The overhaul shops of a national railway handle brake gear, pumps and gearbox parts of up to 80 kg. Fitters lift them between pallet, washer and bench all shift, and back injuries cost many working days. The railway's purchasing office invites tenders for a pillar-mounted balancing lift arm: the machine carries the weight, and one person guides it by hand.

The roofs can carry nothing. Every post has a single-phase socket, but few have compressed air. The halls are dry, dusty and 5 to 40 °C. Aisles pass behind the posts. Bids are compared on price and ten years' upkeep, so wearing parts must be standard sizes that depot fitters can change.

The maker is a medium-sized handling-equipment firm with machining, sheet-metal, welding, painting and assembly shops. Founders, forges, moulders, gear cutters, spring makers, hydraulics and electronics suppliers are within reach.

| Need | Target or limit |
|---|---|
| Volume | 200 a year |
| Rated load, tooling included | 80 kg |
| Lift travel | 2,000 mm |
| Lowest hook position | within 100 mm of the floor |
| Lift speed, full load | at least 35 m/min |
| Area served | 1.2 to 2.7 m from the column's centre, all round, without a stop |
| Height over everything | at most 3.4 m |
| Swing behind the column | at most 650 mm from its centre |
| Hand force, empty, within the area served | at most 15 N |
| When let go | the arm stays put, empty or loaded |
| Supply | 220 V, 50 Hz, 900 W |
| Floor fixing | six M16 studs on a 370 mm circle, already the railway's pattern |
| Mass without tooling | at most 400 kg |
| Safety | EN 14238; static proof at 125 % |
| Price | 9,500 euro ex works, without tooling |

# The design

## What 80 kg asks of the arm

The load weighs 785 N and the handle 44 N, so the rope pulls with 829 N. Two links of 1,500 mm, folding 140° each way, serve 1,026 mm (2 × 1,500 × cos 70°) to 3,000 mm. At full reach the load gives 829 N × 3.0 m = 2.5 kN m. With the arm's own weight I estimate 3.8 kN m of overturning.

The height adds up from the floor: hook seat at 24 mm, 2,000 of travel, 562 of hook and handle, 279 for the closed coil cable and overrun. The arm tip's underside is therefore at 2,865 mm.

## Where arm, hoist and rope go

| Choice | Taken | Rejected | Why it loses |
|---|---|---|---|
| Reaching | folding arm | straight jib with trolley | the rope pulls the trolley inward with 829 N; two falls cure that, but need 70 m/min of rope |
| Hoist | behind the column head | at the tip | about 45 kg there adds 1.2 kN m at 2.7 m |
| Hoist's direction | drum across the arm | drum along it | a 599 mm hoist starting 195 mm behind the axis ends at 794; the limit is 650 |
| Overturning | one top bearing, rollers below | two head bearings 150 mm apart | 25 kN on each, against 4.0 kN |
| Lifting | electric servo | air cylinder | few posts have air |

Only the lift is powered. Motors, reducers and drives for slewing and folding would eat into the price, and the operator steers anyway.

## Holding the arm upright

A spherical roller bearing on a spindle carries the weight and side force but no moment. A post and a 45° brace reach down to two rollers, 961 mm below it. The couple is 3.8 / 0.961 = 4.0 kN. Rollers at 56° each side of the arm take 4.0 / (2 cos 56°) = 3.6 kN each. The spindle's 60 mm waist sees 4.0 kN × 150 mm, or 28 MPa. The roller pins are eccentric, which levels the arm.

The column is a 219 × 6 tube. A 168 tube with the same wall would lean over twice as far. Six gussets stand between the studs; the worst stud pulls 2 × 3.8 / (6 × 0.185) = 6.8 kN.

Both arms are hollow sections, for mass. The outer one is 120 × 80 × 4; at its hand hole the load bends it with 829 N × 1.13 m, about 27 MPa.

## An elbow that stays put

A rope round one 80 mm sheave on the elbow's axis would pull 40 mm off centre: 829 × 0.040 = 33 N m, more than the joint's friction holds. So the rope runs between two sheaves on a swivelling carrier, which follows half the fold. Over the area served it then passes within 14 mm of the axis, and turns the arm with 11.5 N m at most.

A 40 mm pin runs in a sealed spherical bearing above and a dry sleeve below, 169 mm apart. With the arm's weight they carry an estimated 8.6 kN each. The fork plates hold the pin up to 27.5 mm beyond the bearings' middles, so it bends with at most 8.6 kN × 27.5 mm, or 38 MPa. A spring-loaded shoe adds 530 N × 0.28 × 20 mm = 3 N m. The sleeve drags with an estimated 4 N m empty and 10 to 25 loaded.

## Lifting

- **Torque:** the drum's pitch radius is 65 mm, so it needs 54 N m. The 750 W motor gives 2.39 × 30 × 0.94 = 67 N m. Its peak of 202 N m stays under the reducer's 260.
- **Speed:** 3,000 / 30 = 100 rpm, or 41 m/min.
- **Holding:** the 3.2 N m motor brake holds 3.2 × 30 / 0.065 = 1,480 N of rope.
- **Length:** the reducer sits mostly inside the drum.
- **Rope:** 5 mm, in one grooved layer; three turns always stay on. A ring-shaped guide keeps slack rope in the groove.
- **Overrun:** a final switch trips 20 mm after the upper one. Braking takes an estimated 40 more; the coil closes at 80 or beyond.

The drive swings in a cradle against a load cell, so the arm knows the load. The handle's grip slides 6 mm each way between springs caged at 9 N, and commands the lift. A stop button drops the brake through two channels.

## Pieces at 200 a year

| Family | Material | Process and what it asks |
|---|---|---|
| Column, head shell, arms, post | S235 | sawn tube and box, coped, welded |
| Base, fork, side, tip plates | S235 | laser cut; no casting patterns |
| Track ring | 450 HB wear steel | laser cut, turned, preheated for welding |
| Spindle, elbow barrel, upper housing | S355 | turned |
| Rollers, pins, load shaft | 42CrMo4 | turned; elbow pin ground and chromed |
| Drum, cradle, swivel housing | C45 | turned |
| Sheaves, rope guide | acetal | turned; guide routed |
| Hoist frame | 6061-T6 | cut plate and bar; each side's seats in one set-up |
| Hoods | DC01 | laser cut, brush-deburred as flat blanks, as they are too limp for tumbling, then bent |
| Hoist covers | ABS V0 | vacuum formed on one tool; walls need draft |
| Handle shells, rope cowl | PC-ABS | injection moulded; draft, even walls |

Motor, reducer, drive, load cell, switches, bearings, rope and hook are bought.

## Cables through turning joints

Mains climbs inside the column to a slip ring, so slewing has no stop. It leaves the head and plugs in beside the hoist's bracket. The signal cable runs through both arms, hangs in a loop at the elbow, and coils down to the handle.

## Erecting and servicing

Weld, finish the seats, coat. Plumb the column, lower the inner arm on the spindle, tighten the locknut, then fit and adjust the rollers. Join the outer arm by its pin, bolt on the finished hoist, and reeve the rope. The slewing and elbow bearings are sealed for life; the handle's thrust bearing is open and needs grease. For a rope change the end covers and the bottom hood come off, the guide's follower unscrews, and the guide slides clear.

## Check against the tender

| Target | Verdict |
|---|---|
| 80 kg | motor: met by calculation, 67 N m against 54; weldments: fatigue over ten years of full shifts isn't shown and has to be worked out |
| Travel | met, 2,000 mm |
| Lowest hook | met, 24 to 43 mm, by the fold |
| Speed | met, 41 m/min |
| Area served | met, 1,026 to 3,000 mm, endless slewing |
| Height | met, 3,071 mm over the hoist |
| Swing behind | met, 559 mm |
| Hand force | to be tested; 7 N m / 0.65 m = 11 N at 2.7 m |
| Stays put | missed; the elbow's friction holds at least 13 N m against 11.5, too little to spare if its axis leans, and the brakes for both joints have to be worked out |
| Supply | to be tested; 564 W at the rope leaves 336 W for losses, controls and the joints' brakes |
| Floor studs | pattern met, six M16 on 370 mm; the railway must say whether its floor holds 6.8 kN on a stud, and 7.9 kN in the 125 % proof |
| Dust, 5 to 40 °C | not shown; the hoist covers' 5 mm vents are open, so filters and the temperature inside at 40 °C need working out |
| Mass | to be weighed; estimated 291 kg with a 6 kg lifting magnet |
| EN 14238 | missed as long as a load can drift and the rollers' nip is open |
| 125 % proof | to be tested |
| Standard wearing parts | missed in part: rope, bearings and elbow sleeve are standard; sheaves, rope idlers, rope guide, follower, rope eye, rollers, track ring and friction shoe are our own. Catalogue sheaves and rollers must replace ours, with carrier, tip and roller plate reworked to suit and the elbow's 11.5 N m worked out anew; will the railway take the rest to our drawings, and the welded ring only with its column? |
| Price | not costed; hand-moved joints, laser-cut weldments and formed covers serve it, but pieces, moulds and brakes must be summed against 9,500 euro before the bid |
| Ten years' upkeep | not costed either; it needs the lives of rope, rollers and elbow sleeve |

These weak spots stay open:

- At full load the elbow's friction alone may need 28 N m / 0.65 m = 43 N at 2.7 m. Near full reach even the empty handle passes 15 N. The railway is to be asked whether its fitters can work with that all shift.
- "Stays put" rests on dry friction with little margin, and on a plumb column. Column and inner arm bend a little under load, which tilts the elbow's axis and can use up part of that margin. A drifting load can hurt someone: elbow and slewing joint each need a spring-applied brake, open only while the hand sensor sees a hand. Its torque, room, price and current have to be worked out.
- Elbow sheaves of only 16 rope diameters cost rope life; how much must be known before the catalogue sheaves are chosen.
- The rollers' nip is unguarded, some 1.9 m above the floor. A sheet guard on the roller plate must close it off; finger gaps and access for adjusting have to be worked out round the catalogue rollers.
- The moulds are dear at this volume.

The model that follows has no brakes on these two joints, no guard at the rollers, no filters at the vents, and no catalogue sheaves or rollers. Next:

1. Work out and put in the brakes, the catalogue sheaves and rollers, the guard and the filters; the model isn't released before that.
2. Settle the other wearing parts, the pull on the floor studs and the hand force with the railway; this holds up both the bid and the release.
3. Do the missing sums on fatigue, heat, cost and the lives of rope, rollers and elbow sleeve, likewise before bid and release; rope life comes first, as the choice of sheaves in step 1 needs it.

design.py (build123d, millimetres) builds the pieces and their assembly, and ends with product, the parts list, where each made piece names the folder of its shop programs. Its other words: bodies: what moves as one, the first standing still; joins: how the copies of a body hold; joints: a tree, each at 0 in the pose drawn; stops: copies that meet at the end of a range; couples: gears, screws, belts and cables; followers: pushed along until they touch; springs: their two ends; cables: drawn only; order: each copy with the way it comes from, and how far; show: about six seconds of the product at work; stands: false if it is held, hung or bolted down; mounted: what a wall, door or bench holds; planet: wheels on a carrier; in_place: wound, tied or threaded where it sits; carries: the load of its use; yearly: how many are made in a year; spec: the ratings, loads, sizes and flows of such a product; drives: what moves each axis; tools: tool points with their payload; unit: two parts of one bought reducer or screw. Part 1 of 4:

FILE: design.py
"""Pillar-mounted balancing lift arm: an 80 kg servo rope balancer on a folding, slewing jib."""

from math import cos, pi, radians, sin, sqrt, tan

from build123d import *


# ---------------------------------------------------------------- axes and pose
SLEW, ELBOW, SWIVEL = -49, -113, 10  # inner arm from +x, outer arm from the inner one, handle from +x
INNER_REACH, OUTER_REACH = 1500, 1500
FOLD = 140  # each way, where the root box meets a buffer
ARM_TOP, HANDLE_HEIGHT = 2920, 1533  # top of the inner arm, underside of the handle's head
RAISE, LOWER = 820, 1180  # stroke from the height drawn
ROPE_D, ROPE_RISE = 5, 70  # the rope runs this far above the inner arm
PAYLOAD = 80
PITCH = {3: 0.5, 4: 0.7, 5: 0.8, 6: 1, 8: 1.25, 10: 1.5, 12: 1.75, 16: 2}
CLEAR = {3: 3.4, 4: 4.5, 5: 5.5, 6: 6.6, 8: 9, 10: 11, 12: 13.5, 16: 18}
FLATS, BOLT_HEAD = {5: 8, 7: 10, 8: 13, 12: 18, 16: 24}, {5: 3.5, 8: 5.3, 12: 7.5}
FINE = 1.5  # pitch of glands, locknuts and the slip ring's stem
TIGHT, TIGHT_BALL, TIGHT_SHAFT, TIGHT_PLASTIC = 0.05, 0.02, 0.01, 0.09  # interference of a sleeve bearing, of rolling bearings outside and inside, and in plastic
GLAND_M, MAINS_D, SIGNAL_D = 16, 8, 7
LEAD_IN = 1  # chamfer of a bearing's seat
EDGE_BREAK = 0.4  # chamfer on both faces of the large plates, round their outlines and open ports; the small plates are tumbled

# ---------------------------------------------------------------- column
BASE_D, BASE_T, BASE_BORE = 430, 20, 195
ANCHORS, ANCHOR_PCD, ANCHOR_M, ANCHOR_TOP = 6, 370, 16, 130
GUSSET_T, GUSSET_OUT, GUSSET_H, GUSSET_LAND, GUSSET_SWEEP = 10, 96, 170, 14, 420
COLUMN_D, COLUMN_WALL, COLUMN_TOP = 219, 6, 2665
INLET_Z, INLET_ANGLE = 150, -38
HATCH_Z, HATCH_D, HATCH_COVER, HATCH_T, HATCH_CORNER, HATCH_SCREW_Z = 300, 100, (68, 136), 2, 8, 59  # hand hole opposite the inlet; the cover's angle and height
TERMINAL, EARTH_ANGLE = (40, 16, 15), 18  # on the wall that faces the hand hole
TRACK_D, TRACK_T, TRACK_Z, TRACK_BORE = 290, 24, 1869, 222
CAP_D, CAP_T = 230, 15
SPINDLE_Z = COLUMN_TOP + CAP_T
SPIGOT_D, COLLAR_D, COLLAR_H, SPINDLE_H, SPINDLE_M = 70, 80, 12, 192, 20  # spindle
B6204, B6205, B6201, B6824 = (20, 47, 14, 28.6), (25, 52, 15, 33.6), (12, 32, 10, 18.4), (120, 150, 16, 129)  # ISO 15: bore, outside, width, inner ring
B3203, B22208, B22210 = (17, 40, 17.5, 24), (40, 80, 28, 48), (50, 90, 28, 60)  # double row ball, sealed spherical rollers
RING_47, RING_32 = (49.5, 40.7, 1.75), (33.7, 27.3, 1.2)  # DIN 472: groove, free edge, thickness
RING_20, RING_17 = (19.2, 22.7, 1.2), (16.2, 20.8, 1)  # DIN 471, and a plain snap ring for the 20 shaft
KM10, KM7 = (50, 70, 11), (35, 52, 8)  # DIN 981: thread, outside, height
SLEW_SEAT = 148  # the bearing's underside above the cap
SLEW_TOP = SLEW_SEAT + B22210[2]

# ---------------------------------------------------------------- head and inner arm (heights from the arm's top)
HEAD_D, HEAD_WALL, HEAD_LOW, HEAD_H, LID_T = 203, 8, -228, 267, 6
HEAD_TOP = HEAD_LOW + HEAD_H
CAP_LEVEL = SPINDLE_Z - ARM_TOP
HEAD_BORE, DISC_T = 189, 12  # the raw tube is bored down to a shoulder for the bearing housing
DISC_D = HEAD_BORE - 0.4
TOP_DISC, TOP_DISC_H = 146, 34  # above the cap
OUTLET_ANGLE, OUTLET_Z, TORQUE_TAB = 110, -10, 68
ARM_W, ARM_H, ARM_WALL = 80, 160, 5
STUB_H, THIN_WALL, STUB_Z = 120, 4, -45
MOUNT_X, MOUNT_T, MOUNT_W, MOUNT_LOW, MOUNT_TOP = -195, 12, 164, -125, 42
COUPLER_X, COUPLER_Z, COUPLER_D, COUPLER_WAIST, COUPLER_L, SADDLE_T, SADDLE_FOOT = -138, -22, 52, 42, 150, 2, 31
POST_X, POST_W, POST_FOOT = 220, 120, -970
ARM_GLANDS = (458, 1350)
PLATE_T, PLATE_START, PLATE_END, PLATE_FOOT, LOBE = 5, 135, 1070, -960, 80
BRACE_ANGLE, BRACE_W, BRACE_PITCH, BRACE_FIRST, BRACE_EDGE, BRACE_HOLE, BRACE_HEEL = 45, 166, 225, 345, 28, 45, 140
BRACE_FOOT = PLATE_END - (-ARM_H - PLATE_FOOT) / tan(radians(BRACE_ANGLE))
PORTS, PORT_D = (460, 615, 770), 80
LUGS, LUG_R, IDLER_D, SPACER_D = (230, 590), 17, 45, 22
WELD_BUSH_D = 20
LUG_Z = ROPE_RISE - (ROPE_D + IDLER_D) / 2
ARM_BOLTS = [(x, z) for x in (165, 312, 1040) for z in (-35, -125)]
POST_BOLTS = [(POST_X, z) for z in (-205, -760, -840, -920)]
YOKE_T, YOKE_BACK, YOKE_FRONT, YOKE_HALF, YOKE_BORE = 20, 55, 305, 232, 240
POST_DRAINS = [(POST_X + side * POST_W / 3, 0) for side in (-1, 1)]
ROLLER_D, ROLLER_H, ROLLER_GAP, ROLLER_ANGLE = 125, 70, 6, 56
ROLLER_R = (TRACK_D + ROLLER_D) / 2
CROWN_RISE, CROWN_HALF = 0.16, 22  # the tread is crowned to R 1500 about the middle of the track
PIN_COLLAR, PIN_COLLAR_H, PIN_FLATS, PIN_DROP, ECCENTRIC, PIN_BORE, WASHER_T = 70, 26, 65, 36, 1.5, 12.2, 6  # roller pin
PIN_SPIGOT, PIN_RECESS, PIN_FLATS_H = 30, 5, ROLLER_GAP + 2
BARREL_D, BARREL_H, BARREL_TOP, BARREL_BORE, SEAT_DEPTH = 130, 200, 10, 72, 30
ELBOW_SLEEVE, DUST_SEAL, DRAIN_D, DRAIN_R = (40, 44, 30), (40, 55, 7), 6, 32  # ISO 3547 and DIN 3760: bore, outside, length
SHOE_D, SHOE_FLAT, SHOE_WEAR, SHOE_PLATE, SHOE_SCREWS = 30, 62, 2, (36, 88, 10), (-30, 30)
DISC_STACK = (10.2, 20, 19.7)
BUFFER_D, BUFFER_H, BUFFER_AT, BUFFER_Z = 40, 30, 225, -45  # a buffer gives 16 before steel meets steel
ANGLE_T, ANGLE_R, ANGLE_W, ANGLE_TOE, ANGLE_HEEL = 8, 10, 64, 22, 42

# ---------------------------------------------------------------- outer arm (heights from its top)
FORK_PLAY, FORK_T, FORK_HALF, FORK_NARROW = 4, 15, 74, 54
FORK_GAP = BARREL_H + 2 * FORK_PLAY
OUTER_RISE = BARREL_TOP + FORK_PLAY
OUTER_H, ROOT_START, ROOT_END, ROOT_LOW_END, WEB_T, TUBE_END = 120, 130, 320, 250, 10, 1330
ROOT_HALF = ARM_W / 2 + PLATE_T
OUTER_GLANDS, HAND_HOLE = (371, 1284), 40
GLAND_PLATE, GLAND_OFFSET, GLAND_INSET = (120, 60, 2), 25, 8
PIN_D, PIN_HEAD, PIN_HEAD_H, PIN_FLAT, BUSH_D, BUSH_PROUD, END_PLAY = 39.93, 58, 6, 22, 52, 2, 0.3  # chrome makes the pin 39.96, the 40 f7 that an ISO 3547 sleeve runs on
BEARING_DROP, PIN_STEP = FORK_PLAY + SEAT_DEPTH - B22208[2], -FORK_PLAY - BARREL_H - END_PLAY
FORK_BOTTOM = -FORK_GAP - FORK_T
PIN_END = FORK_BOTTOM - 16
KEEPER, KEEPER_SCREWS = (50, 50), [(-PIN_FLAT - 42, y) for y in (-14, 14)]
DUST_D, DUST_H, DUST_FLANGE, DUST_PCD, DUST_T, DUST_ROOM = 76, 50, 104, 90, 4, 44
GUIDE_SHEAVE_D, GUIDE_SHEAVE_W, GUIDE_PITCH_R, GUIDE_OFFSET = 88, 22, 40, 44.5  # 16 rope diameters; the two rims close round the rope
ROPE_LEVEL = ROPE_RISE - OUTER_RISE
CARRIER_X, CARRIER_Z, CARRIER_T, CARRIER_HUB, CARRIER_W, CARRIER_LIP = 17, FORK_T + PIN_HEAD_H + 1, 20, 58, 26, 2
POST_D, SHEAVE_POST_H = 18, ROPE_LEVEL - CARRIER_Z - CARRIER_T - B6201[2] / 2
TIP_R, TIP_D, TIP_W, TIP_Z, AXLE_D, KEEPER_GAP = 70, 150, 40, 20, 27, 2
TIP_PLAY, AXLE_END, AXLE_WASHER = 1, ROOT_HALF + 0.1, (10.5, 30, 2.5)  # the sheave and its sleeves float between the welded cheeks
TIP_X = OUTER_REACH - TIP_R
ELBOW_FLANK, TIP_FLANK = 20, 30  # the tip sheave's groove takes a rope that is 6.4 degrees off its plane
GUARD_R, GUARD_T, GUARD_W, GUARD_ARC, GUARD_TAIL = TIP_D / 2 + KEEPER_GAP, 3, ARM_W - 2, 100, 40
GUARD_SCREWS = [(y, TIP_Z - GUARD_TAIL + 12) for y in (-30, 30)]
CHEEK_START, CHEEK_NOSE, CHEEK_TOP, CHEEK_CHIN, CHEEK_CROWN, CHEEK_THROAT = 1256, 1520, 102, -64, 1393, 1413
CHEEK_CLIPS = [(1345, -10), (1470, -22)]
COIL_R, COIL_TURNS, DISH_D, DISH_T, COIL_TAIL, CLIP_RISE, CLIP_TAB = 49, 24, 116, 4, 22, 4.5, 10
EYE_THROAT, EYE_FLARE, EYE_ANGLE, EYE_LOW, EYE_KNEE, EYE_TOP = 18, 40, 25, -12, -2, 10  # heights from the coil plate's underside
EYE_D, EYE_FLANGE, EYE_FLANGE_T, EYE_PCD = 36, 56, 4, 46

# ---------------------------------------------------------------- hoist (x toward the column, y up, z along the drum)
DRUM_R, RATIO, MOTOR_TORQUE, MOTOR_RPM, GEAR_YIELD = 65, 30, 2.39, 3000, 0.94
FRAME_X, FRAME_Y, FRAME_CUT, FRAME_T, FRAME_IN = 150, 138, 55, 20, 95
FRAME_OUT, FRAME_FLAT = FRAME_IN + FRAME_T, FRAME_Y - FRAME_CUT
HOIST_RISE = ROPE_RISE - DRUM_R
BAR_X, REAR_BAR_H = FRAME_X - FRAME_T / 2, 60
FRAME_SCREWS = [(BAR_X, -45), (BAR_X, 0), (BAR_X, 40), (-BAR_X, -19), (-BAR_X, 19)]
FRAME_DOWELS = [(BAR_X, -22), (-BAR_X, 0)]
WINDOWS, WINDOW_D = [(x, y) for x in (-55, 55) for y in (-104, 104)], 36
DUCTS, DUCT_D, DUCT_SEAT, DUCT_SOCKET = {"power": WINDOWS[1], "signal": WINDOWS[2]}, 40, 40.5, 3
WIRE_HOLE, WIRE_Z = 12, -FRAME_OUT - CLIP_RISE
MOTOR_HOLES, ELECTRICS_HOLES = {"upper": (121, 19), "final": (121, 93), "slack": (-74, -52), "cell": (-122, 19)}, {"lower": (121, -91), "handle": (122, 60)}
WIRE_CLIPS = [(100, -30, 180), (100, 45, 180), (-10, -82, -90), (-122, -8, 0)]  # x, y, where its tab points
MOUNT_BOLTS = [(y, z) for y in (-62, 18) for z in (-62, 62)]
ROPE_SLOT, SIGNAL_OUT, MAINS_IN = (76, 14), (60, 70), (-55, 43)
HOOD_T, HOOD_R, HOOD_SCREWS = 2, 3, (-55, 55)
COVER_START, COVER_T, COVER_SCREW_Z = 97, 2.4, 106
COVER_ROWS = [(0, -153.3, 153.3, 141.3, 56), (168, -144, 144, 132, 53), (200, -96, 126, 114, 42)]  # inside: z, rear, front, half height, corner
VENTS, VENT_W, VENT_RUN, VENT_SAW, VENT_DEPTH = range(40, 150, 14), 5, 92, 100, 6  # upright slots in the rear wall: air comes in below and leaves above
COWL_R, COWL_Y, COWL_FOOT, COWL_OUT, COWL_BACK, COWL_T, COWL_DRAFT, COWL_SCREWS = 50, 88, 39, 35, 50, 3, 0.9, [(47, -28), (47, 28)]
DRUM_OUT, DRUM_BORE, DRUM_FLANGE, DRUM_START, DRUM_WEB, DRUM_END = 129, 108, 150, -42, 56, 66
GROOVE_PITCH, GROOVE_R, GROOVE_RELIEF, TURNS_WOUND = 6, 2.7, 20, 6  # three turns stay on with the hook at its lowest
CLAMP, CLAMP_T, CLAMP_ANGLES, CLAMP_ROPE, CLAMP_SCREW, CLAMP_BITE = 18, 10, (300, 345), 5, 12.5, 0.6  # rope and screw from the clamp's edge
OUTPUT_D, OUTPUT_PILOT, OUTPUT_PCD, SHAFT_FLANGE_T = 63, 31.5, 50, 8  # ISO 9409-1-50-4-M6
DRUM_DOWEL, DOWEL_HOLE, DOWEL_DEPTH = (6, 20), 6.03, 10.5  # the standard's pin; alone it takes the motor's peak at 290 MPa
GEAR_D, GEAR_FLANGE, GEAR_PCD, GEAR_SPIGOT = 90, 124, 104, 80
LEVER_T, LEVER_HALF, LEVER_END, CRADLE_LIP = 10, 12, -124, 4
LEVER_Z = -FRAME_IN + CRADLE_LIP
MOTOR_Z, MOTOR_W, MOTOR_L, MOTOR_PILOT, MOTOR_PCD, MOTOR_SHAFT = -118, 80, 165, 70, 90, 19  # 80 frame servo
LEVER_MID = LEVER_Z + LEVER_T / 2
CELL_X, CELL_H, SLACK_X, SLACK_ANGLE, TRIP_X = -102, 12, -79, 1.5, -114
BLOCK, BLOCK_SCREWS = (-125, -70, 24, 49, 20), [(-115, 39), (-89, 39)]  # x, x, y, y, thickness
SLACK_SPRING, SLACK_POCKET = (7, 0.7, 20), 4  # 11 N, or 13 N of rope: the empty handle weighs 44
RAIL_D, RAILS, RAIL_SOCKET, RAIL_EDGE = 10, [(76, -42), (84, 28)], 10, 9
RAIL_PLAY, FAR_RAIL_PLAY = 0.1, 0.7  # the guide runs on the rail beside its follower, whose push then can't wedge it; the far rail only keeps it from turning
SHIM_T = 0.5  # chosen to leave the drive 0.1 of end play
GUIDE_IN, GUIDE_OUT, GUIDE_Z = DRUM_R + ROPE_D / 2 + 1, 84, (-21, 14)  # the ring stands 1 off a rope that lies 2 deep in its groove
GUIDE_FRONT, GUIDE_MOUTH, GUIDE_TAIL, STRIKER_Y, FINAL_Y, STRIKER_OUT = 96, 76, (128, 20), -34, 40, 9.5
FOLLOWER_D, FOLLOWER_M, FOLLOWER_SEAT, FOLLOWER_ANGLE = 5, 8, GUIDE_OUT - 1, -45
FOLLOWER_Z = GROOVE_PITCH * ((FOLLOWER_ANGLE - 90) / 360 - 1)
LIMIT, LIMIT_HOLES, LIMIT_X, LIMIT_OUT = (49.2, 24.2, 17.5), [(x, 2.9) for x in (-12.7, 12.7)], 10.6, 22  # Z-size basic switch
PRETRAVEL, OVERTRAVEL = 0.4, 5.5
FINAL_RISE = 20  # of rope, from the upper switch to the final one; from full speed the brake needs 40 more, and the coil closes at 80 to 100, by the fold
SWITCH, SWITCH_HOLES, PLUNGER_X, PLUNGER_OUT = (27.8, 15.9, 10.3), [(-11.1, 5.15), (11.1, -5.15)], 9.1, 2.8  # V-size slack switch
SLACK_PRESS, PLUNGER_TRAVEL = 1.7, 2.2  # the torque arm stops, the plunger bottoms
TRAY_X, TRAY_T, TRAY_R, TRAY_HALF, TRAY_H, TRAY_FOOT, TRAY_SCREWS = 50, 2, 2, 84, 135, 30, [(70, -75), (70, 75)]
MAIN_BOARD, BOARD_T, BOARD_INSET, STANDOFF_H, BOARD_Z = (160, 96), 1.6, 5, 10, 190
SUPPLY, SUPPLY_SCREWS = (30, 129, 97), [(y, z) for y in (-40, 40) for z in (BOARD_Z - 20, BOARD_Z + 20)]
UNITS = {  # middle, body, feet apart
    "drive": ((-100, 0), (50, 160, 135), 172),
    "breaker": ((-46, -36), (36, 72, 66), 84),
    "filter": ((-12, 66), (44, 50, 28), 62),
    "resistor": ((110, 0), (36, 90, 20), 104),
}
FOOT_T, EARTH_AT = 3, (16, -58)
MAIN_PLUGS = {"lower": (-60, 38), "upper": (-40, 38), "final": (8, -6), "brake": (-4, 38), "handle": (52, 38), "slack": (-60, -38), "drive": (-22, -38), "cell": (29, -38), "power": (57, -38)}

# ---------------------------------------------------------------- handle (heights from the underside of its head)
SHELL_T, SHELL_R, LIP_T, LIP_PLAY = 2.5, 4, 1.2, 0.2
ROOT_R = SHELL_T / 2  # where the cup's flange and bosses meet its wall
GATE_RELIEF = 0.5  # the rear of the cup's flange stands back inside the band's lip, so that the gate's stub has 0.7 of room
CUP_ROWS, CUP_INSIDE = [(0, 72, 26), (8, 104, 32), (25, 122, 38)], [(2.5, 71, 25.5), (10, 100.5, 30), (27.5, 119, 36)]  # z, width, corner
BAND_ROWS, BAND_INSIDE = [(25, 139, 38), (79, 136, 36.5), (83, 128, 37)], [(25, 134, 35.5), (78, 131, 34), (80.5, 126, 35)]
CROWN_ROWS, CROWN_INSIDE = [(83, 125, 38), (139, 104, 32), (144, 96, 29)], [(83, 120, 35.5), (138, 99.4, 29.6), (141.5, 93.6, 27.6)]
BAND_LOW, ROOF = BAND_ROWS[0][0], CROWN_ROWS[-1][0]
CHASSIS, CHASSIS_T, CHASSIS_NOTCH, PILLAR_D, PILLAR_L = 80, 3, (27, 24), 7.1, 100
CHASSIS_Z = ROOF - SHELL_T - CHASSIS_T
BOSSES, BOSS_D, BOSS_BORE, BOSS_DRAFT = [(x, y) for x in (-34, 34) for y in (-34, 34)], 12, 7.8, 0.75
HANDLE_BOARD, HANDLE_BOARD_R, HANDLE_BOARD_Z = 100, 24, CHASSIS_Z - PILLAR_L - BOARD_T
HANDLE_PLUGS = {"coil": (0, 38), "stop": (28, 16), "panel": (28, -14), "tool": (0, -38), "hand": (41, 17)}
DISPLAY, DISPLAY_Z, KEY_Y, KEY_M, LAMP_DROP = (32, 16), 60, 25, 7, 15
BUTTON_Z, SOCKET_X, BUZZER_AT = 110, 37, (-40, -14)
SENSOR_M, SENSOR_L, SENSOR_NUT, SENSOR_Z, BEAM_X = 8, 45, 4, 2, 38  # its nose ends in the cup's wall, and its beam passes the grip's flare by 8
SWIVEL_D, SWIVEL_TOP, SWIVEL_ROOF, SWIVEL_M, DISH_PCD = 50, 229, 14, 30, 40
B51101 = (12, 26, 9)
CLEVIS_D, CLEVIS_H, CLEVIS_FLATS, CLEVIS_SLOT, CLEVIS_ROOT, CLEVIS_EYE, CLEVIS_STEM, CLEVIS_GAP = 28, 36, 24, 10, 10, 24, 42, 0.4
THIMBLE_H = 62
CASTLE, CASTLE_PIN, PIN_ACCESS = (10, 15, 16, 3.5), (3, 18), 5  # DIN 935: hexagon's height, height, crown, slot
SHAFT_D, SHAFT_UPPER, SHAFT_COLLAR, SHAFT_STEP, SHAFT_FOOT, HOOK_M = 19.95, 26, 36, -24, -174, 16
CHASSIS_KEY = (6, 12)  # width and floor of the keyway that clocks the head
GRIP_D, GRIP_TOP, GRIP_NECK, GRIP_FLARE, GRIP_FLANGE, GRIP_TRAVEL = 42, 29, 48, 58, 68, 6
GRIP_BOTTOM = SHAFT_FOOT + GRIP_TRAVEL
GRIP_BORE, GRIP_ROOM, GRIP_RELIEF, GRIP_BUSH = 22, 28.5, (24, 8), (20, 23, 15)
GRIP_SPRING, GRIP_WASHER, GRIP_PIN, GRIP_DOG, KEY_Z = (26, 1.4, 33), (20, 28, 1), (6, 12), (4, 3.25), -100  # each spring is caged at 9 N
MAGNET, MAGNET_R, HALL_R = (5, 14), 19, 27  # the magnet slides past the sensor, whose field is nil at neutral
COUPLING_D, COUPLING_H, NECK_D, NECK_L, STUD_L = 42, 46, 13, 8.2, 22
NECK_SCREWS = (SHAFT_FOOT - 5.5, SHAFT_FOOT - COUPLING_H + 5.5)
HOOK_NECK, HOOK_Z, HOOK_BOWL, LATCH_AT, SWIVEL_FLATS = -236, -312, 17, (15, -270), 30
LIFTER, LIFTER_TOP, POLE_H, BOW_D = (116, 66, 68), -385, 36, 10
BLANK_D, BLANK_H, BLANK_RIM = 365, 160, 20

# ---------------------------------------------------------------- frames and helpers
PX, NX, PY, NY, PZ, NZ = (1, 0, 0), (-1, 0, 0), (0, 1, 0), (0, -1, 0), (0, 0, 1), (0, 0, -1)
UP, DOWN = (Align.CENTER, Align.CENTER, Align.MIN), (Align.CENTER, Align.CENTER, Align.MAX)
CUT, FLIP, UPRIGHT = Mode.SUBTRACT, Rot(180, 0, 0), Rot(90, 0, 0)
WORLD = Location()
INNER = Pos(0, 0, ARM_TOP) * Rot(0, 0, SLEW)
SPINDLE = INNER * Pos(0, 0, CAP_LEVEL)
BARREL = INNER * Pos(INNER_REACH, 0, BARREL_TOP - BARREL_H / 2)
OUTER = INNER * Pos(INNER_REACH, 0, OUTER_RISE) * Rot(0, 0, ELBOW)
TIP = OUTER * Pos(TIP_X, 0, TIP_Z) * UPRIGHT
HOIST = INNER * Pos(MOUNT_X - FRAME_X, 0, HOIST_RISE) * UPRIGHT
CARRIER = OUTER * Pos(CARRIER_X, 0, 0) * Rot(0, 0, -ELBOW / 2)
DROP = (OUTER * Pos(OUTER_REACH, 0, 0)).position
HANDLE = Pos(DROP.X, DROP.Y, HANDLE_HEIGHT) * Rot(0, 0, SWIVEL)


def spot(x, y, z, out=PZ):
    """A place on a face, looking out of it: a screw stands there, a hole goes in there."""
    return Location(Plane((x, y, z), z_dir=out))


def polar(r, angle):
    return r * cos(radians(angle)), r * sin(radians(angle))


def circle_of(pcd, count, first=0):
    return [polar(pcd / 2, first + 360 * k / count) for k in range(count)]


def spots(points, z, out=PZ):
    return [spot(x, y, z, out) for x, y in points]


def radial(r, angle, z):
    return spot(*polar(r, angle), z, (*polar(1, angle), 0))


def outline(*corners):
    """A closed sketch through (x, y) or (x, y, corner radius)."""
    with BuildSketch() as sketch:
        with BuildLine():
            Polyline(*[c[:2] for c in corners], close=True)
        make_face()
        for x, y, r in (c for c in corners if len(c) > 2):
            fillet(sketch.vertices().sort_by_distance((x, y, 0))[0], r)
    face = sketch.face()
    return face if face.normal_at().Z > 0 else -face


def profile(*corners):
    """The half section of a turned piece through (diameter, z), or (diameter, z, chamfer); a negative chamfer is a radius."""
    with BuildSketch() as sketch:
        with BuildLine():
            Polyline(*[(c[0] / 2, c[1]) for c in corners], close=True)
        make_face()
        for d, z, edge in (c for c in corners if len(c) > 2):
            (chamfer if edge > 0 else fillet)(sketch.vertices().sort_by_distance((d / 2, z, 0))[0], abs(edge))
    return Plane.XZ * sketch.face()


def rod(d, z0, z1, at=(0, 0), mode=Mode.ADD):
    with Locations((*at, min(z0, z1))):
        Cylinder(d / 2, abs(z1 - z0), align=UP, mode=mode)


def block(x, y, z, mode=Mode.ADD):
    with Locations((min(x), min(y), min(z))):
        Box(abs(x[1] - x[0]), abs(y[1] - y[0]), abs(z[1] - z[0]), align=Align.MIN, mode=mode)


def both(size):
    return -size / 2, size / 2


def holes(d, depth, places):
    with Locations(*places):
        Cylinder(d / 2, depth, align=DOWN, mode=CUT)


def tapped(m, depth, places):
    """A blind thread, drilled three pitches deeper."""
    holes(m, depth, places)
    holes(round(m - PITCH[m] + 0.01, 1), depth + 3 * PITCH[m], places)


def studs(d, height, places):
    with Locations(*places):
        Cylinder(d / 2, height, align=UP)


def hexagon(flats, z0, z1, mode=Mode.ADD):
    with BuildSketch(Plane.XY.offset(z0)) as sketch:
        RegularPolygon(flats / 2, 6, major_radius=False)
    extrude(sketch.sketch, z1 - z0, mode=mode)


def box_tube(height, wall, x0, x1):
    """EN 10219 hollow section along x."""
    with BuildSketch(Plane.YZ.offset(x0)) as sketch:
        RectangleRounded(ARM_W, height, 2 * wall)
        RectangleRounded(ARM_W - 2 * wall, height - 2 * wall, wall, mode=CUT)
    extrude(sketch.sketch, x1 - x0)


def cope(d, wall):
    """From the axis of a round member to the end of a hollow section whose side walls touch it."""
    return sqrt((d / 2) ** 2 - (ARM_W / 2 - wall) ** 2)


def make_ring(bore, outside, height, edge=0.5):
    with BuildPart() as part:
        revolve(profile((bore, 0, edge), (outside, 0, edge), (outside, height, edge), (bore, height, edge)))
    return part.part


# ---------------------------------------------------------------- column
ANCHOR_POINTS = circle_of(ANCHOR_PCD, ANCHORS, 180 / ANCHORS)
INLET = radial(COLUMN_D / 2, INLET_ANGLE, INLET_Z)
COLUMN_IN = COLUMN_D / 2 - COLUMN_WALL
COLUMN_EARTH = radial(COLUMN_IN - 0.1, INLET_ANGLE + EARTH_ANGLE, HATCH_Z) * FLIP
TERMINAL_AT = Rot(0, 0, INLET_ANGLE) * Location(Plane((sqrt(COLUMN_IN ** 2 - (TERMINAL[1] / 2) ** 2), 0, HATCH_Z), x_dir=PZ, z_dir=NX))
HATCH = Rot(0, 0, INLET_ANGLE + 180) * Pos(0, 0, HATCH_Z)
HATCH_SCREWS = [spot(COLUMN_D / 2 + HATCH_T, 0, side * HATCH_SCREW_Z, PX) for side in (-1, 1)]


def make_base_plate():
    with BuildPart() as part:
        with BuildSketch():
            Circle(BASE_D / 2)
            Circle(BASE_BORE / 2, mode=CUT)
        extrude(amount=BASE_T)
        holes(CLEAR[ANCHOR_M], BASE_T, spots(ANCHOR_POINTS, BASE_T))
    return part.part


def make_gusset():
    with BuildPart() as part:
        with BuildSketch():
            with BuildLine():
                Polyline((GUSSET_LAND, GUSSET_H), (0, GUSSET_H), (0, GUSSET_T), (GUSSET_T, 0), (GUSSET_OUT, 0), (GUSSET_OUT, GUSSET_LAND))
                RadiusArc((GUSSET_OUT, GUSSET_LAND), (GUSSET_LAND, GUSSET_H), GUSSET_SWEEP)
            make_face()
        extrude(amount=GUSSET_T, dir=PZ)
    return part.part


def make_column():
    with BuildPart() as part:
        with BuildSketch():
            Circle(COLUMN_D / 2)
            Circle(COLUMN_D / 2 - COLUMN_WALL, mode=CUT)
        extrude(amount=COLUMN_TOP - BASE_T)
        holes(GLAND_M, 2 * COLUMN_WALL, [radial(COLUMN_D / 2, 0, INLET_Z - BASE_T)])
        holes(HATCH_D, 4 * COLUMN_WALL, [radial(COLUMN_D / 2, 180, HATCH_Z - BASE_T)])
        holes(4, 2 * COLUMN_WALL, [radial(COLUMN_D / 2, angle, HATCH_Z + z - BASE_T) for angle, z in ((0, 0), (EARTH_ANGLE, 0), (180, -HATCH_SCREW_Z), (180, HATCH_SCREW_Z))])
    return part.part


def make_hatch_cover():
    (angle, height), inside = HATCH_COVER, COLUMN_D
    with BuildPart() as part:
        revolve(Rot(0, 0, -angle / 2) * profile((inside, -height / 2), (inside + 2 * HATCH_T, -height / 2), (inside + 2 * HATCH_T, height / 2), (inside, height / 2)), revolution_arc=angle)
        fillet([e for e in part.edges() if abs(e.length - HATCH_T) < 0.01], HATCH_CORNER)
        holes(CLEAR[4], 2 * HATCH_T, HATCH_SCREWS)
    return part.part


def make_track_ring():
    """Its bore passes a tube that is 1 % over size; three flats are dressed to the tube, and so centre it on the spindle."""
    with BuildPart() as part:
        with BuildSketch():
            Circle(TRACK_D / 2)
            with BuildSketch(mode=CUT):
                Circle(TRACK_BORE / 2)
                RegularPolygon(COLUMN_D / 2 + 0.1, 3, major_radius=False, mode=Mode.INTERSECT)
        extrude(amount=TRACK_T)
        chamfer([e for e in part.edges() if e.is_closed], 1)
    return part.part


def make_column_cap():
    with BuildPart() as part:
        with BuildSketch():
            Circle(CAP_D / 2)
            Circle(SPIGOT_D / 2 + 0.2, mode=CUT)
        extrude(amount=CAP_T)
    return part.part


SPINDLE_THREAD = (SLEW_TOP - 0.75, SPINDLE_H)


def make_spindle():
    """The self-aligning bearing slides on and is clamped by its nut. The rollers take the moment; the spindle takes 2.8 kN of weight and up to 4.0 kN sideways, at 30 MPa."""
    foot, relief, seat, waist, bore = -CAP_T - 8, SPINDLE_THREAD[0], B22210[0], B22210[3], SPINDLE_M - FINE
    with BuildPart() as part:
        revolve(profile(
            (bore, foot), (SPIGOT_D, foot, 1), (SPIGOT_D, 0), (COLLAR_D, 0), (COLLAR_D, COLLAR_H, 1.5), (waist, COLLAR_H, -6), (waist, SLEW_SEAT, 1),
            (seat, SLEW_SEAT), (seat, relief - 3), (seat - 3, relief - 3), (seat - 3, relief), (seat, relief),
            (seat, SPINDLE_H, 1.2), (SPINDLE_M, SPINDLE_H), (SPINDLE_M, SPINDLE_H - 18), (bore, SPINDLE_H - 18)))
    return part.part


# ---------------------------------------------------------------- head and inner arm
LID_SCREWS = circle_of((HEAD_D + HEAD_BORE) / 2, 4, 45)
HEAD_STEP = CAP_LEVEL + TOP_DISC + TOP_DISC_H - DISC_T - HEAD_LOW
OUTLET = radial(HEAD_D / 2, OUTLET_ANGLE, OUTLET_Z)


def make_head_shell():
    with BuildPart() as part:
        revolve(profile((HEAD_D - 2 * HEAD_WALL, 0), (HEAD_D, 0), (HEAD_D, HEAD_H), (HEAD_BORE, HEAD_H, 0.5), (HEAD_BORE, HEAD_STEP), (HEAD_D - 2 * HEAD_WALL, HEAD_STEP)))
        tapped(4, 10, spots(LID_SCREWS, HEAD_H))
        holes(GLAND_M, 2 * HEAD_WALL, [Pos(0, 0, -HEAD_LOW) * OUTLET])
    return part.part


HOUSING_SHOULDER = SLEW_TOP - TOP_DISC


def make_upper_housing():
    """The bearing is pressed in from below, on the bench; the arm's weight rests on it by the shoulder."""
    seat, hub, lip = B22210[1] - TIGHT_BALL, B22210[1] + 22, B22210[1] - 10
    with BuildPart() as part:
        revolve(profile((seat, 0, LEAD_IN), (hub, 0, 1), (hub, TOP_DISC_H - DISC_T, -3), (DISC_D, TOP_DISC_H - DISC_T, 0.4), (DISC_D, TOP_DISC_H, 1), (lip, TOP_DISC_H, 0.5), (lip, HOUSING_SHOULDER), (seat, HOUSING_SHOULDER)))
        holes(5, DISC_T, [spot(TORQUE_TAB, 0, TOP_DISC_H)])
        holes(4, DISC_T, [spot(-TORQUE_TAB, 0, TOP_DISC_H)])  # earth screw
    return part.part


def make_head_lid():
    with BuildPart() as part:
        rod(HEAD_D, 0, LID_T)
        holes(CLEAR[4], LID_T, spots(LID_SCREWS, LID_T))
    return part.part


STUB_ENDS = (MOUNT_X + MOUNT_T, -cope(HEAD_D, THIN_WALL))
ARM_ENDS = (cope(HEAD_D, ARM_WALL), INNER_REACH - cope(BARREL_D, ARM_WALL))


def make_hoist_stub():
    with BuildPart() as part:
        box_tube(STUB_H, THIN_WALL, *STUB_ENDS)
        Cylinder(HEAD_D / 2, 2 * STUB_H, mode=CUT)
        holes(6, THIN_WALL, [spot(sum(STUB_ENDS) / 2, 0, -STUB_H / 2, NZ)])  # vent
        holes(4, THIN_WALL, [spot(COUPLER_X + x, ARM_W / 2, COUPLER_Z - STUB_Z, PY) for x in (-SADDLE_FOOT, SADDLE_FOOT)])
    return part.part


def make_mount_plate():
    with BuildPart() as part:
        with BuildSketch():
            with Locations((0, (MOUNT_LOW + MOUNT_TOP) / 2)):
                RectangleRounded(MOUNT_W, MOUNT_TOP - MOUNT_LOW, 10)
            with Locations(*[(z, y + HOIST_RISE) for y, z in MOUNT_BOLTS]):
                Circle(CLEAR[12] / 2, mode=CUT)
        extrude(amount=MOUNT_T)
    return part.part


def each_side(points, half, drop=0):
    return [spot(x, side * half, z + drop, (0, side, 0)) for side in (-1, 1) for x, z in points]


def make_inner_arm():
    with BuildPart() as part:
        box_tube(ARM_H, ARM_WALL, *ARM_ENDS)
        Cylinder(HEAD_D / 2, 2 * ARM_H, mode=CUT)
        rod(BARREL_D, -ARM_H, ARM_H, (INNER_REACH, 0), CUT)
        holes(WELD_BUSH_D + 0.2, ARM_WALL, each_side(ARM_BOLTS, ARM_W / 2, ARM_H / 2))
        holes(GLAND_M, ARM_WALL, [spot(x, 0, -ARM_H / 2, NZ) for x in ARM_GLANDS])
    return part.part


POST_AT = Pos(POST_X, 0, POST_FOOT) * Rot(0, -90, 0)
POST_L = -ARM_H - POST_FOOT


def make_post():
    with BuildPart() as part:
        box_tube(POST_W, THIN_WALL, 0, POST_L)
        holes(WELD_BUSH_D + 0.2, THIN_WALL, [POST_AT.inverse() * p for p in each_side(POST_BOLTS, ARM_W / 2)])
    return part.part


def on_brace(along, inward):
    (a, b), (c, d) = polar(along, BRACE_ANGLE), polar(inward, BRACE_ANGLE + 90)
    return BRACE_FOOT + a + c, PLATE_FOOT + b + d


BRACE_SPACERS = [on_brace(BRACE_FIRST + (k - 0.5) * BRACE_PITCH, t) for k in range(4) for t in (BRACE_EDGE, BRACE_W - BRACE_EDGE)]
SPACERS = BRACE_SPACERS + [on_brace(BRACE_HEEL, BRACE_EDGE)] + [(x, -ARM_H - 25) for x in (312, 890, 995)] + [(x, LUG_Z) for x in LUGS]
PLATE_BOLTS = ARM_BOLTS + POST_BOLTS + SPACERS


def make_side_plate():
    back, front, slope = POST_X - POST_W / 2, POST_X + POST_W / 2, tan(radians(BRACE_ANGLE))
    x, z = on_brace(0, BRACE_W)
    knee, armpit = z + (front - x) * slope, x + (-ARM_H - z) / slope
    with BuildPart() as part:
        extrude(outline(
            (PLATE_START, 0, 5), (PLATE_START, -ARM_H, 5), (back, -ARM_H, 5), (back, -ARM_H - LOBE, 5), (front, -ARM_H - LOBE, 5), (front + LOBE, -ARM_H, 20),
            (armpit, -ARM_H, 12), (front, knee, 5), (back, knee, 5), (back, PLATE_FOOT, 5), (BRACE_FOOT, PLATE_FOOT, 5), (PLATE_END, -ARM_H, 5), (PLATE_END, 0, 5),
            *[c for x in LUGS[::-1] for c in ((x + LUG_R + 4, 0, 5), (x + LUG_R, LUG_Z + LUG_R, LUG_R - 1), (x - LUG_R, LUG_Z + LUG_R, LUG_R - 1), (x - LUG_R - 4, 0, 5))]), PLATE_T)
        holes(PORT_D, PLATE_T, [spot(x, -ARM_H / 2, PLATE_T) for x in PORTS])
        holes(BRACE_HOLE, PLATE_T, spots([on_brace(BRACE_FIRST + k * BRACE_PITCH, BRACE_W / 2) for k in range(3)], PLATE_T))
        holes(CLEAR[10], PLATE_T, spots(PLATE_BOLTS, PLATE_T))
    return part.part


def make_spacer(d=SPACER_D, edge=0.5):
    with BuildPart() as part:
        revolve(profile((0, -ARM_W / 2), (d, -ARM_W / 2, edge), (d, ARM_W / 2, edge), (0, ARM_W / 2)))
        tapped(10, 15, [spot(0, 0, ARM_W / 2), spot(0, 0, -ARM_W / 2, NZ)])
    return part.part


def make_weld_bush():
    """It gives the side plates' bolts their thread in the hollow sections; its chamfers take the weld."""
    return make_spacer(WELD_BUSH_D, 2)


def make_rope_idler():
    return make_ring(SPACER_D + 0.4, IDLER_D, ARM_W - 1, 1)


ROLLERS = [Rot(0, 0, side * ROLLER_ANGLE) * Pos(ROLLER_R, 0, POST_FOOT - YOKE_T) for side in (-1, 1)]
ROLLER_SCREWS = [place * Pos(0, ECCENTRIC, 0) for place in ROLLERS]
ROLLER_END, TRACK_DROP = -PIN_DROP - 2 * B6204[2], ARM_TOP + POST_FOOT - YOKE_T - TRACK_Z - TRACK_T / 2


def make_roller_plate():
    """Round each recess the underside is left bare, for the collar of a roller pin."""
    with BuildPart() as part:
        with BuildSketch() as sketch:
            add(outline((YOKE_BACK, -YOKE_HALF, 25), (YOKE_FRONT - 70, -YOKE_HALF, 25), (YOKE_FRONT, 70 - YOKE_HALF, 25), (YOKE_FRONT, YOKE_HALF - 70, 25), (YOKE_FRONT - 70, YOKE_HALF, 25), (YOKE_BACK, YOKE_HALF, 25)))
            Circle(YOKE_BORE / 2, mode=CUT)
            fillet(sketch.vertices().sort_by_distance((-YOKE_BORE, 0, 0))[:2], 8)
        extrude(amount=YOKE_T)
        recesses = [spot(p.position.X, p.position.Y, 0, NZ) for p in ROLLER_SCREWS]
        holes(PIN_SPIGOT, PIN_RECESS, recesses)
        with Locations(*recesses):
            Cone((PIN_SPIGOT - LEAD_IN) / 2, (PIN_SPIGOT + LEAD_IN) / 2, LEAD_IN, align=DOWN, mode=CUT)
        holes(12, YOKE_T, recesses)
        holes(CLEAR[6], YOKE_T, spots(POST_DRAINS, YOKE_T))
    return part.part


def make_roller_blank():
    top, bottom, seat, rim, tread = -ROLLER_GAP, -ROLLER_GAP - ROLLER_H, B6204[1] - TIGHT_BALL, ROLLER_D - 18, ROLLER_D - 2 * CROWN_RISE
    with BuildPart() as part:
        revolve(profile((seat, ROLLER_END - 1, 0.8), (rim, ROLLER_END - 1), (rim, bottom, 0.5), (tread, bottom, 3), (tread, top, 3), (rim, top, 0.5), (rim, 5 - PIN_DROP), (seat - 5, 5 - PIN_DROP), (seat - 5, -PIN_DROP), (seat, -PIN_DROP)))
    return part.part


def make_roller():
    """Under its 3.6 kN the pin leans 0.002; the crown keeps the load off the track's edges, at 680 MPa."""
    r = ROLLER_D / 2 - CROWN_RISE
    with BuildPart() as part:
        add(make_roller_blank())
        with BuildSketch(Plane.XZ):
            with BuildLine():
                crown = ThreePointArc((r, -TRACK_DROP - CROWN_HALF), (r + CROWN_RISE, -TRACK_DROP), (r, CROWN_HALF - TRACK_DROP))
                Line(crown @ 1, crown @ 0)
            make_face()
        revolve()
    return part.part


def make_roller_pin():
    """Spigot, collar and bolt are off centre: turning the pin tilts the head on its spherical bearing, and so levels the arm.
    The spigot takes the shear. With 40 kN in the bolt the collar stays shut to 390 N m; the rated load gives 175, a brake stop 235."""
    end, seat, spigot, nose = ROLLER_END + 0.2, B6204[0], PIN_SPIGOT - 0.04, PIN_RECESS - 0.5
    with BuildPart() as part:
        revolve(profile((0, end), (seat, end, 0.5), (seat, -PIN_DROP), (AXLE_D, -PIN_DROP), (AXLE_D, -PIN_COLLAR_H), (0, -PIN_COLLAR_H)))
        revolve(Pos(0, ECCENTRIC, 0) * profile((0, -PIN_COLLAR_H), (PIN_COLLAR, -PIN_COLLAR_H), (PIN_COLLAR, 0, 0.5), (spigot, 0), (spigot, nose, 0.5), (0, nose)), Axis((0, ECCENTRIC, 0), PZ))
        holes(PIN_BORE, nose - end, [spot(0, ECCENTRIC, nose)])
        for side in (-1, 1):
            block(both(PIN_COLLAR), (ECCENTRIC + side * PIN_FLATS / 2, side * PIN_COLLAR), (-PIN_FLATS_H, 0), CUT)
    return part.part


SLEEVE_TOP = ELBOW_SLEEVE[2] - BARREL_H / 2
BARREL_FLOOR = SLEEVE_TOP + DUST_SEAL[2]


def make_elbow_barrel(stock=0):
    """No grease lies open in it. A sealed bearing on top carries the weight; the dry sleeve below drags in step with the load, 4 N m empty and 10 to 25 at 80 kg.
    The shoe's dust falls on a seal above the sleeve, and leaves by two drains."""
    end, seat, sleeve, seal = BARREL_H / 2, B22208[1] - TIGHT_BALL - 2 * stock, ELBOW_SLEEVE[1] - 2 * stock, DUST_SEAL[1]
    with BuildPart() as part:
        revolve(profile((sleeve, -end, 1 + stock), (BARREL_D, -end, 1), (BARREL_D, end, 1), (seat, end, 1 + stock), (seat, end - SEAT_DEPTH), (BARREL_BORE, end - SEAT_DEPTH),
                        (BARREL_BORE, BARREL_FLOOR), (seal, BARREL_FLOOR, 0.5), (seal, SLEEVE_TOP), (sleeve, SLEEVE_TOP)))
        block((SHOE_FLAT, BARREL_D), both(BARREL_D), both(SHOE_PLATE[1] + 2), CUT)
        holes(SHOE_D, SHOE_FLAT, [spot(SHOE_FLAT, 0, 0, PX)])
        tapped(10, 17, [spot(SHOE_FLAT, 0, z, PX) for z in SHOE_SCREWS])
        holes(DRAIN_D, BARREL_FLOOR + end, spots(circle_of(2 * DRAIN_R, 2, 90), -end, NZ))
    return part.part


SHOE_TOE, SHOE_BACK = 15, SHOE_FLAT + SHOE_WEAR


def make_shoe_blank():
    with BuildPart() as part:
        revolve(profile((0, SHOE_TOE), (SHOE_D - 0.2, SHOE_TOE), (SHOE_D - 0.2, SHOE_BACK, 0.5), (0, SHOE_BACK)))
    return part.part


def make_friction_shoe():
    """Pressed dry on the elbow pin with 530 N, it holds 3 N m (friction 0.28). With the sleeve's drag the empty handle leads the arm with 6 N at 113 degrees of fold, 10 N at 60."""
    with BuildPart() as part:
        add(make_shoe_blank())
        Cylinder(PIN_D / 2, SHOE_D, rotation=(90, 0, 0), mode=CUT)
    return part.part


def make_friction_plate():
    with BuildPart() as part:
        with BuildSketch():
            RectangleRounded(*SHOE_PLATE[:2], 12)
            with Locations(*[(0, y) for y in SHOE_SCREWS]):
                Circle(CLEAR[10] / 2, mode=CUT)
        extrude(amount=SHOE_PLATE[2])
    return part.part


OPEN = 180 - FOLD
ANGLE_LEG = ((BUFFER_AT + ANGLE_HEEL - ANGLE_T) * sin(radians(OPEN)) - ARM_W / 2) / cos(radians(OPEN)) - ROOT_HALF - BUFFER_H
BUFFERS = [Pos(INNER_REACH, 0, BUFFER_Z) * Rot(0, 0, side * FOLD) * Pos(BUFFER_AT, side * (ROOT_HALF + BUFFER_H), 0) * Rot(side * 90, 0, 0) for side in (-1, 1)]


def make_buffer_bracket():
    inside = ANGLE_HEEL - ANGLE_T
    with BuildPart() as part:
        section = outline((-ANGLE_TOE, 0), (ANGLE_HEEL, 0, ANGLE_R + ANGLE_T), (ANGLE_HEEL, -ANGLE_LEG), (inside, -ANGLE_LEG), (inside, -ANGLE_T, ANGLE_R), (-ANGLE_TOE, -ANGLE_T))
        extrude(Plane.XZ * section, ANGLE_W / 2, both=True)
        holes(8, ANGLE_T, [spot(0, 0, 0)])
    return part.part


# ---------------------------------------------------------------- outer arm
SHEAVE_POINTS = [(0, -GUIDE_OFFSET), (0, GUIDE_OFFSET)]
DUST_SCREWS = circle_of(DUST_PCD, 4, 45)

def fork_outline(end):
    half = [(-FORK_HALF, FORK_HALF, 15), (FORK_HALF, FORK_HALF, 40), (end, FORK_NARROW, 8)]
    return outline(*half, *[(x, -y, r) for x, y, r in half[::-1]])


def make_upper_fork_plate():
    with BuildPart() as part:
        extrude(fork_outline(ROOT_END), FORK_T)
        holes(B22208[0], FORK_T, [spot(0, 0, FORK_T)])
        holes(6, FORK_T, spots(KEEPER_SCREWS, FORK_T))
    return part.part


def make_lower_fork_plate():
    with BuildPart() as part:
        extrude(fork_outline(ROOT_LOW_END), FORK_T)
        holes(BUSH_D, FORK_T, [spot(0, 0, FORK_T)])
        holes(6, FORK_T, spots(DUST_SCREWS, FORK_T))
    return part.part


def make_root_side():
    with BuildPart() as part:
        extrude(outline((ROOT_START, 0), (ROOT_START, -FORK_GAP), (ROOT_LOW_END, -FORK_GAP), (ROOT_END, -OUTER_H, 8), (ROOT_END, 0)), PLATE_T)
    return part.part


def make_root_web():
    with BuildPart() as part:
        block(both(ARM_W), (-FORK_GAP, 0), (0, WEB_T))
    return part.part


OUTER_ENDS = (ROOT_START + WEB_T, TUBE_END)
GLAND_PLATES = [Location(Plane((x, 0, -OUTER_H), x_dir=along, z_dir=NZ)) for x, along in zip(OUTER_GLANDS, (PX, NX))]
GLAND_SCREWS = [(GLAND_OFFSET + a * (GLAND_PLATE[0] / 2 - GLAND_INSET), b * (GLAND_PLATE[1] / 2 - GLAND_INSET)) for a in (-1, 1) for b in (-1, 1)]


def make_outer_arm():
    plates = [Pos(0, 0, OUTER_H / 2) * place for place in GLAND_PLATES]
    with BuildPart() as part:
        box_tube(OUTER_H, THIN_WALL, *OUTER_ENDS)
        holes(HAND_HOLE, THIN_WALL, plates)
        holes(4, THIN_WALL, [place * screw for place in plates for screw in spots(GLAND_SCREWS, 0)])
    return part.part


def make_gland_plate():
    with BuildPart() as part:
        with BuildSketch():
            with Locations((GLAND_OFFSET, 0)):
                RectangleRounded(*GLAND_PLATE[:2], 5)
            Circle(GLAND_M / 2 + 0.2, mode=CUT)
            with Locations(*GLAND_SCREWS):
                Circle(CLEAR[4] / 2, mode=CUT)
        extrude(amount=GLAND_PLATE[2])
    return part.part


def make_tip_cheek():
    with BuildPart() as part:
        extrude(outline((CHEEK_START, 0), (CHEEK_START, -OUTER_H), (TUBE_END + 4, -OUTER_H, 10), (CHEEK_THROAT, CHEEK_CHIN, 10), (CHEEK_NOSE + CHEEK_CHIN, CHEEK_CHIN, 5), (CHEEK_NOSE, 0, 8), (CHEEK_NOSE, CHEEK_TOP, 8), (CHEEK_CROWN, CHEEK_TOP, 40)), PLATE_T)
        holes(B6204[0] + 0.3, PLATE_T, [spot(TIP_X, TIP_Z, PLATE_T)])
        holes(4, PLATE_T, spots([(x, z - CLIP_TAB) for x, z in CHEEK_CLIPS], PLATE_T))
    return part.part


def make_rope_keeper():
    with BuildPart() as part:
        block(both(ARM_W), (TIP_Z - GUARD_TAIL, CHEEK_TOP - 8), (0, PLATE_T))
        holes(CLEAR[4], PLATE_T, spots(GUARD_SCREWS, PLATE_T))
    return part.part


def make_rope_guard():
    """It lies 2 off the sheave's rims over the rope's whole wrap, so that a slack rope can't leave the groove."""
    inner, outer = GUARD_R, GUARD_R + GUARD_T
    with BuildPart() as part:
        revolve(profile((2 * inner, -GUARD_W / 2), (2 * outer, -GUARD_W / 2), (2 * outer, GUARD_W / 2), (2 * inner, GUARD_W / 2)), revolution_arc=GUARD_ARC)
        block((inner, outer), (-GUARD_TAIL, 0), both(GUARD_W))
        holes(4, GUARD_T, [spot(outer, z - TIP_Z, y, PX) for y, z in GUARD_SCREWS])
    return part.part


COIL_CLIP = Pos(COIL_R, -COIL_TAIL / 2, 0) * Rot(0, 0, 180)
CLIP_SCREW = Pos(CLIP_TAB, 0, 2)
EYE_SCREWS = circle_of(EYE_PCD, 2)
COIL_TOP = Pos(OUTER_REACH, 0, CHEEK_CHIN - PLATE_T) * Rot(0, 0, -90) * FLIP


def make_coil_plate():
    screw, heel = (COIL_TOP * COIL_CLIP * CLIP_SCREW).position, CHEEK_THROAT + 5 - OUTER_REACH
    with BuildPart() as part:
        with BuildSketch():
            Circle(DISH_D / 2)
            add(outline((-20, -52), (heel, -52, 5), (heel, 52, 5), (-20, 52)))
            Circle(EYE_D / 2, mode=CUT)
        extrude(amount=PLATE_T)
        holes(4, PLATE_T, spots([(screw.X - OUTER_REACH, screw.Y), *EYE_SCREWS], PLATE_T))
    return part.part


def make_rope_eye():
    """From 4.5 degrees off plumb the rope lies on this hardened flare, and so never reaches the rims of the tip sheave."""
    body, mouth = EYE_D - 0.3, EYE_THROAT + 2 * (EYE_KNEE - EYE_LOW) * tan(radians(EYE_ANGLE))
    with BuildPart() as part:
        revolve(profile((EYE_THROAT, EYE_KNEE, -EYE_FLARE), (mouth, EYE_LOW, -3), (EYE_D, EYE_LOW, 1), (EYE_D, -EYE_FLANGE_T, -0.8), (EYE_FLANGE, -EYE_FLANGE_T, 0.5), (EYE_FLANGE, 0), (body, 0),
                        (body, EYE_TOP, 1), (EYE_THROAT, EYE_TOP, -3)))
        holes(CLEAR[4], EYE_FLANGE_T, spots(EYE_SCREWS, 0))
    return part.part


STUB_SEAT = CARRIER_Z + CARRIER_LIP
STUB_GROOVE = (STUB_SEAT + B3203[2], STUB_SEAT + B3203[2] + RING_17[2] + 0.1)


def make_elbow_pin():
    """The stub on its head carries the sheave carrier. It stands off centre toward the tip, and the keeper on the head's flat holds it there."""
    top, m, stub, (low, high) = FORK_T + PIN_HEAD_H, KM7[0], B3203[0], STUB_GROOVE
    with BuildPart() as part:
        revolve(profile((0, PIN_END), (m, PIN_END, 1.2), (m, FORK_BOTTOM), (m - 3, FORK_BOTTOM), (m - 3, FORK_BOTTOM + 3), (m - 0.03, FORK_BOTTOM + 3), (m - 0.03, PIN_STEP), (PIN_D, PIN_STEP, 0.8),
                        (PIN_D, FORK_T), (PIN_HEAD, FORK_T), (PIN_HEAD, top), (0, top)))
        revolve(Pos(CARRIER_X, 0, 0) * profile((0, top), (stub + 5, top), (stub + 5, STUB_SEAT), (stub, STUB_SEAT), (stub, low), (RING_17[0], low), (RING_17[0], high), (stub, high), (stub, high + 1.6, 0.4), (0, high + 1.6)),
                Axis((CARRIER_X, 0, 0), PZ))
        block((-PIN_HEAD, -PIN_FLAT), both(PIN_HEAD), (FORK_T, top), CUT)
    return part.part


def make_pin_keeper():
    with BuildPart() as part:
        with BuildSketch():
            with Locations((-PIN_FLAT - KEEPER[0] / 2, 0)):
                RectangleRounded(*KEEPER, 4)
            with Locations(*KEEPER_SCREWS):
                Circle(CLEAR[6] / 2, mode=CUT)
        extrude(amount=PLATE_T)
    return part.part


def make_sheave_carrier():
    """The rope swings it to half the fold, and so passes within 14 of the elbow's axis at any fold: 11 N m at rated load, which sleeve and shoe hold with 13 or more."""
    with BuildPart() as part:
        with BuildSketch() as sketch:
            Circle(CARRIER_HUB / 2)
            SlotCenterToCenter(2 * GUIDE_OFFSET, CARRIER_W, rotation=90)
            fillet([v for v in sketch.vertices() if abs(abs(v.X) - CARRIER_W / 2) < 0.01 and abs(v.Y) < CARRIER_HUB / 2], 8)
            Circle(B3203[1] / 2 - 2.5, mode=CUT)
        extrude(amount=CARRIER_T)
        holes(B3203[1] - TIGHT_BALL, CARRIER_T - CARRIER_LIP, [spot(0, 0, CARRIER_T)])
        holes(12, CARRIER_T, spots(SHEAVE_POINTS, CARRIER_T))
    return part.part


BUSH_L = PIN_STEP - FORK_BOTTOM + BUSH_PROUD


def make_elbow_spacer():
    return make_ring(B22208[0] + 0.1, B22208[3], BEARING_DROP)


def make_elbow_bush():
    """The locknut clamps it on the pin's step; it then stands just under the barrel, and keeps the outer arm from lifting."""
    return make_ring(KM7[0], BUSH_D - 0.04, BUSH_L)


def make_dust_cap():
    with BuildPart() as part:
        revolve(profile((0, DUST_H), (DUST_D, DUST_H, 3), (DUST_D, DUST_T), (DUST_FLANGE, DUST_T, 0.5), (DUST_FLANGE, 0), (DUST_D - 10, 0, 0.5), (DUST_D - 10, DUST_ROOM), (0, DUST_ROOM)))
        holes(CLEAR[6], DUST_T, spots(DUST_SCREWS, DUST_T))
    return part.part


def make_sheave(d, width, pitch_r, flank, seat, depth, ring):
    """The bearing goes in from below, up to a shoulder; a circlip keeps it there when the acetal is warm."""
    low, groove = -width / 2, -depth / 2 - ring[2] - 0.1
    middle = pitch_r - ROPE_D / 2 + GROOVE_R
    apex = middle - GROOVE_R / sin(radians(flank))
    mouth = (d / 2 - apex) * tan(radians(flank))
    with BuildPart() as part:
        revolve(profile((seat, low, 0.5), (d, low, 1), (d, -mouth), (2 * apex, 0, -GROOVE_R), (d, mouth), (d, -low, 1), (seat - 5, -low), (seat - 5, depth / 2), (seat, depth / 2),
                        (seat, -depth / 2), (ring[0], -depth / 2), (ring[0], groove), (seat, groove)))
    return part.part


def make_elbow_sheave():
    return make_sheave(GUIDE_SHEAVE_D, GUIDE_SHEAVE_W, GUIDE_PITCH_R, ELBOW_FLANK, B6201[1] - TIGHT_PLASTIC, B6201[2], RING_32)


def make_tip_sheave():
    return make_sheave(TIP_D, TIP_W, TIP_R, TIP_FLANK, B6204[1] - TIGHT_PLASTIC, 2 * B6204[2], RING_47)


def make_sheave_post():
    return make_ring(12.2, POST_D, SHEAVE_POST_H, 0.3)


def make_tip_axle():
    """It is pushed in through the cheeks, and kept by a washer on each end."""
    d = B6204[0] - 0.01
    with BuildPart() as part:
        revolve(profile((0, -AXLE_END), (d, -AXLE_END, LEAD_IN), (d, AXLE_END, LEAD_IN), (0, AXLE_END)))
        tapped(10, 17, [spot(0, 0, AXLE_END), spot(0, 0, -AXLE_END, NZ)])
    return part.part


def make_tip_sleeve():
    return make_ring(B6204[0] + 0.1, AXLE_D, (ARM_W - TIP_PLAY) / 2 - B6204[2])


# ---------------------------------------------------------------- hoist
TURN_MM = 2 * pi * DRUM_R
GUIDE_RANGE = (-RAISE / TURN_MM * GROOVE_PITCH, LOWER / TURN_MM * GROOVE_PITCH)
PLUNGER_TIP = SWITCH[1] / 2 + PLUNGER_OUT
FRONT_IN = FRAME_X - FRAME_T
STRIKER_X, LIMIT_TIP = FRONT_IN - LIMIT[2] / 2, LIMIT[1] / 2 + LIMIT_OUT
STRIKERS = [spot(STRIKER_X, STRIKER_Y, GUIDE_Z[0], NZ), spot(STRIKER_X, STRIKER_Y, GUIDE_Z[1]), spot(STRIKER_X, FINAL_Y, GUIDE_Z[0], NZ)]
TRIP = STRIKER_OUT + LIMIT_TIP - PRETRAVEL
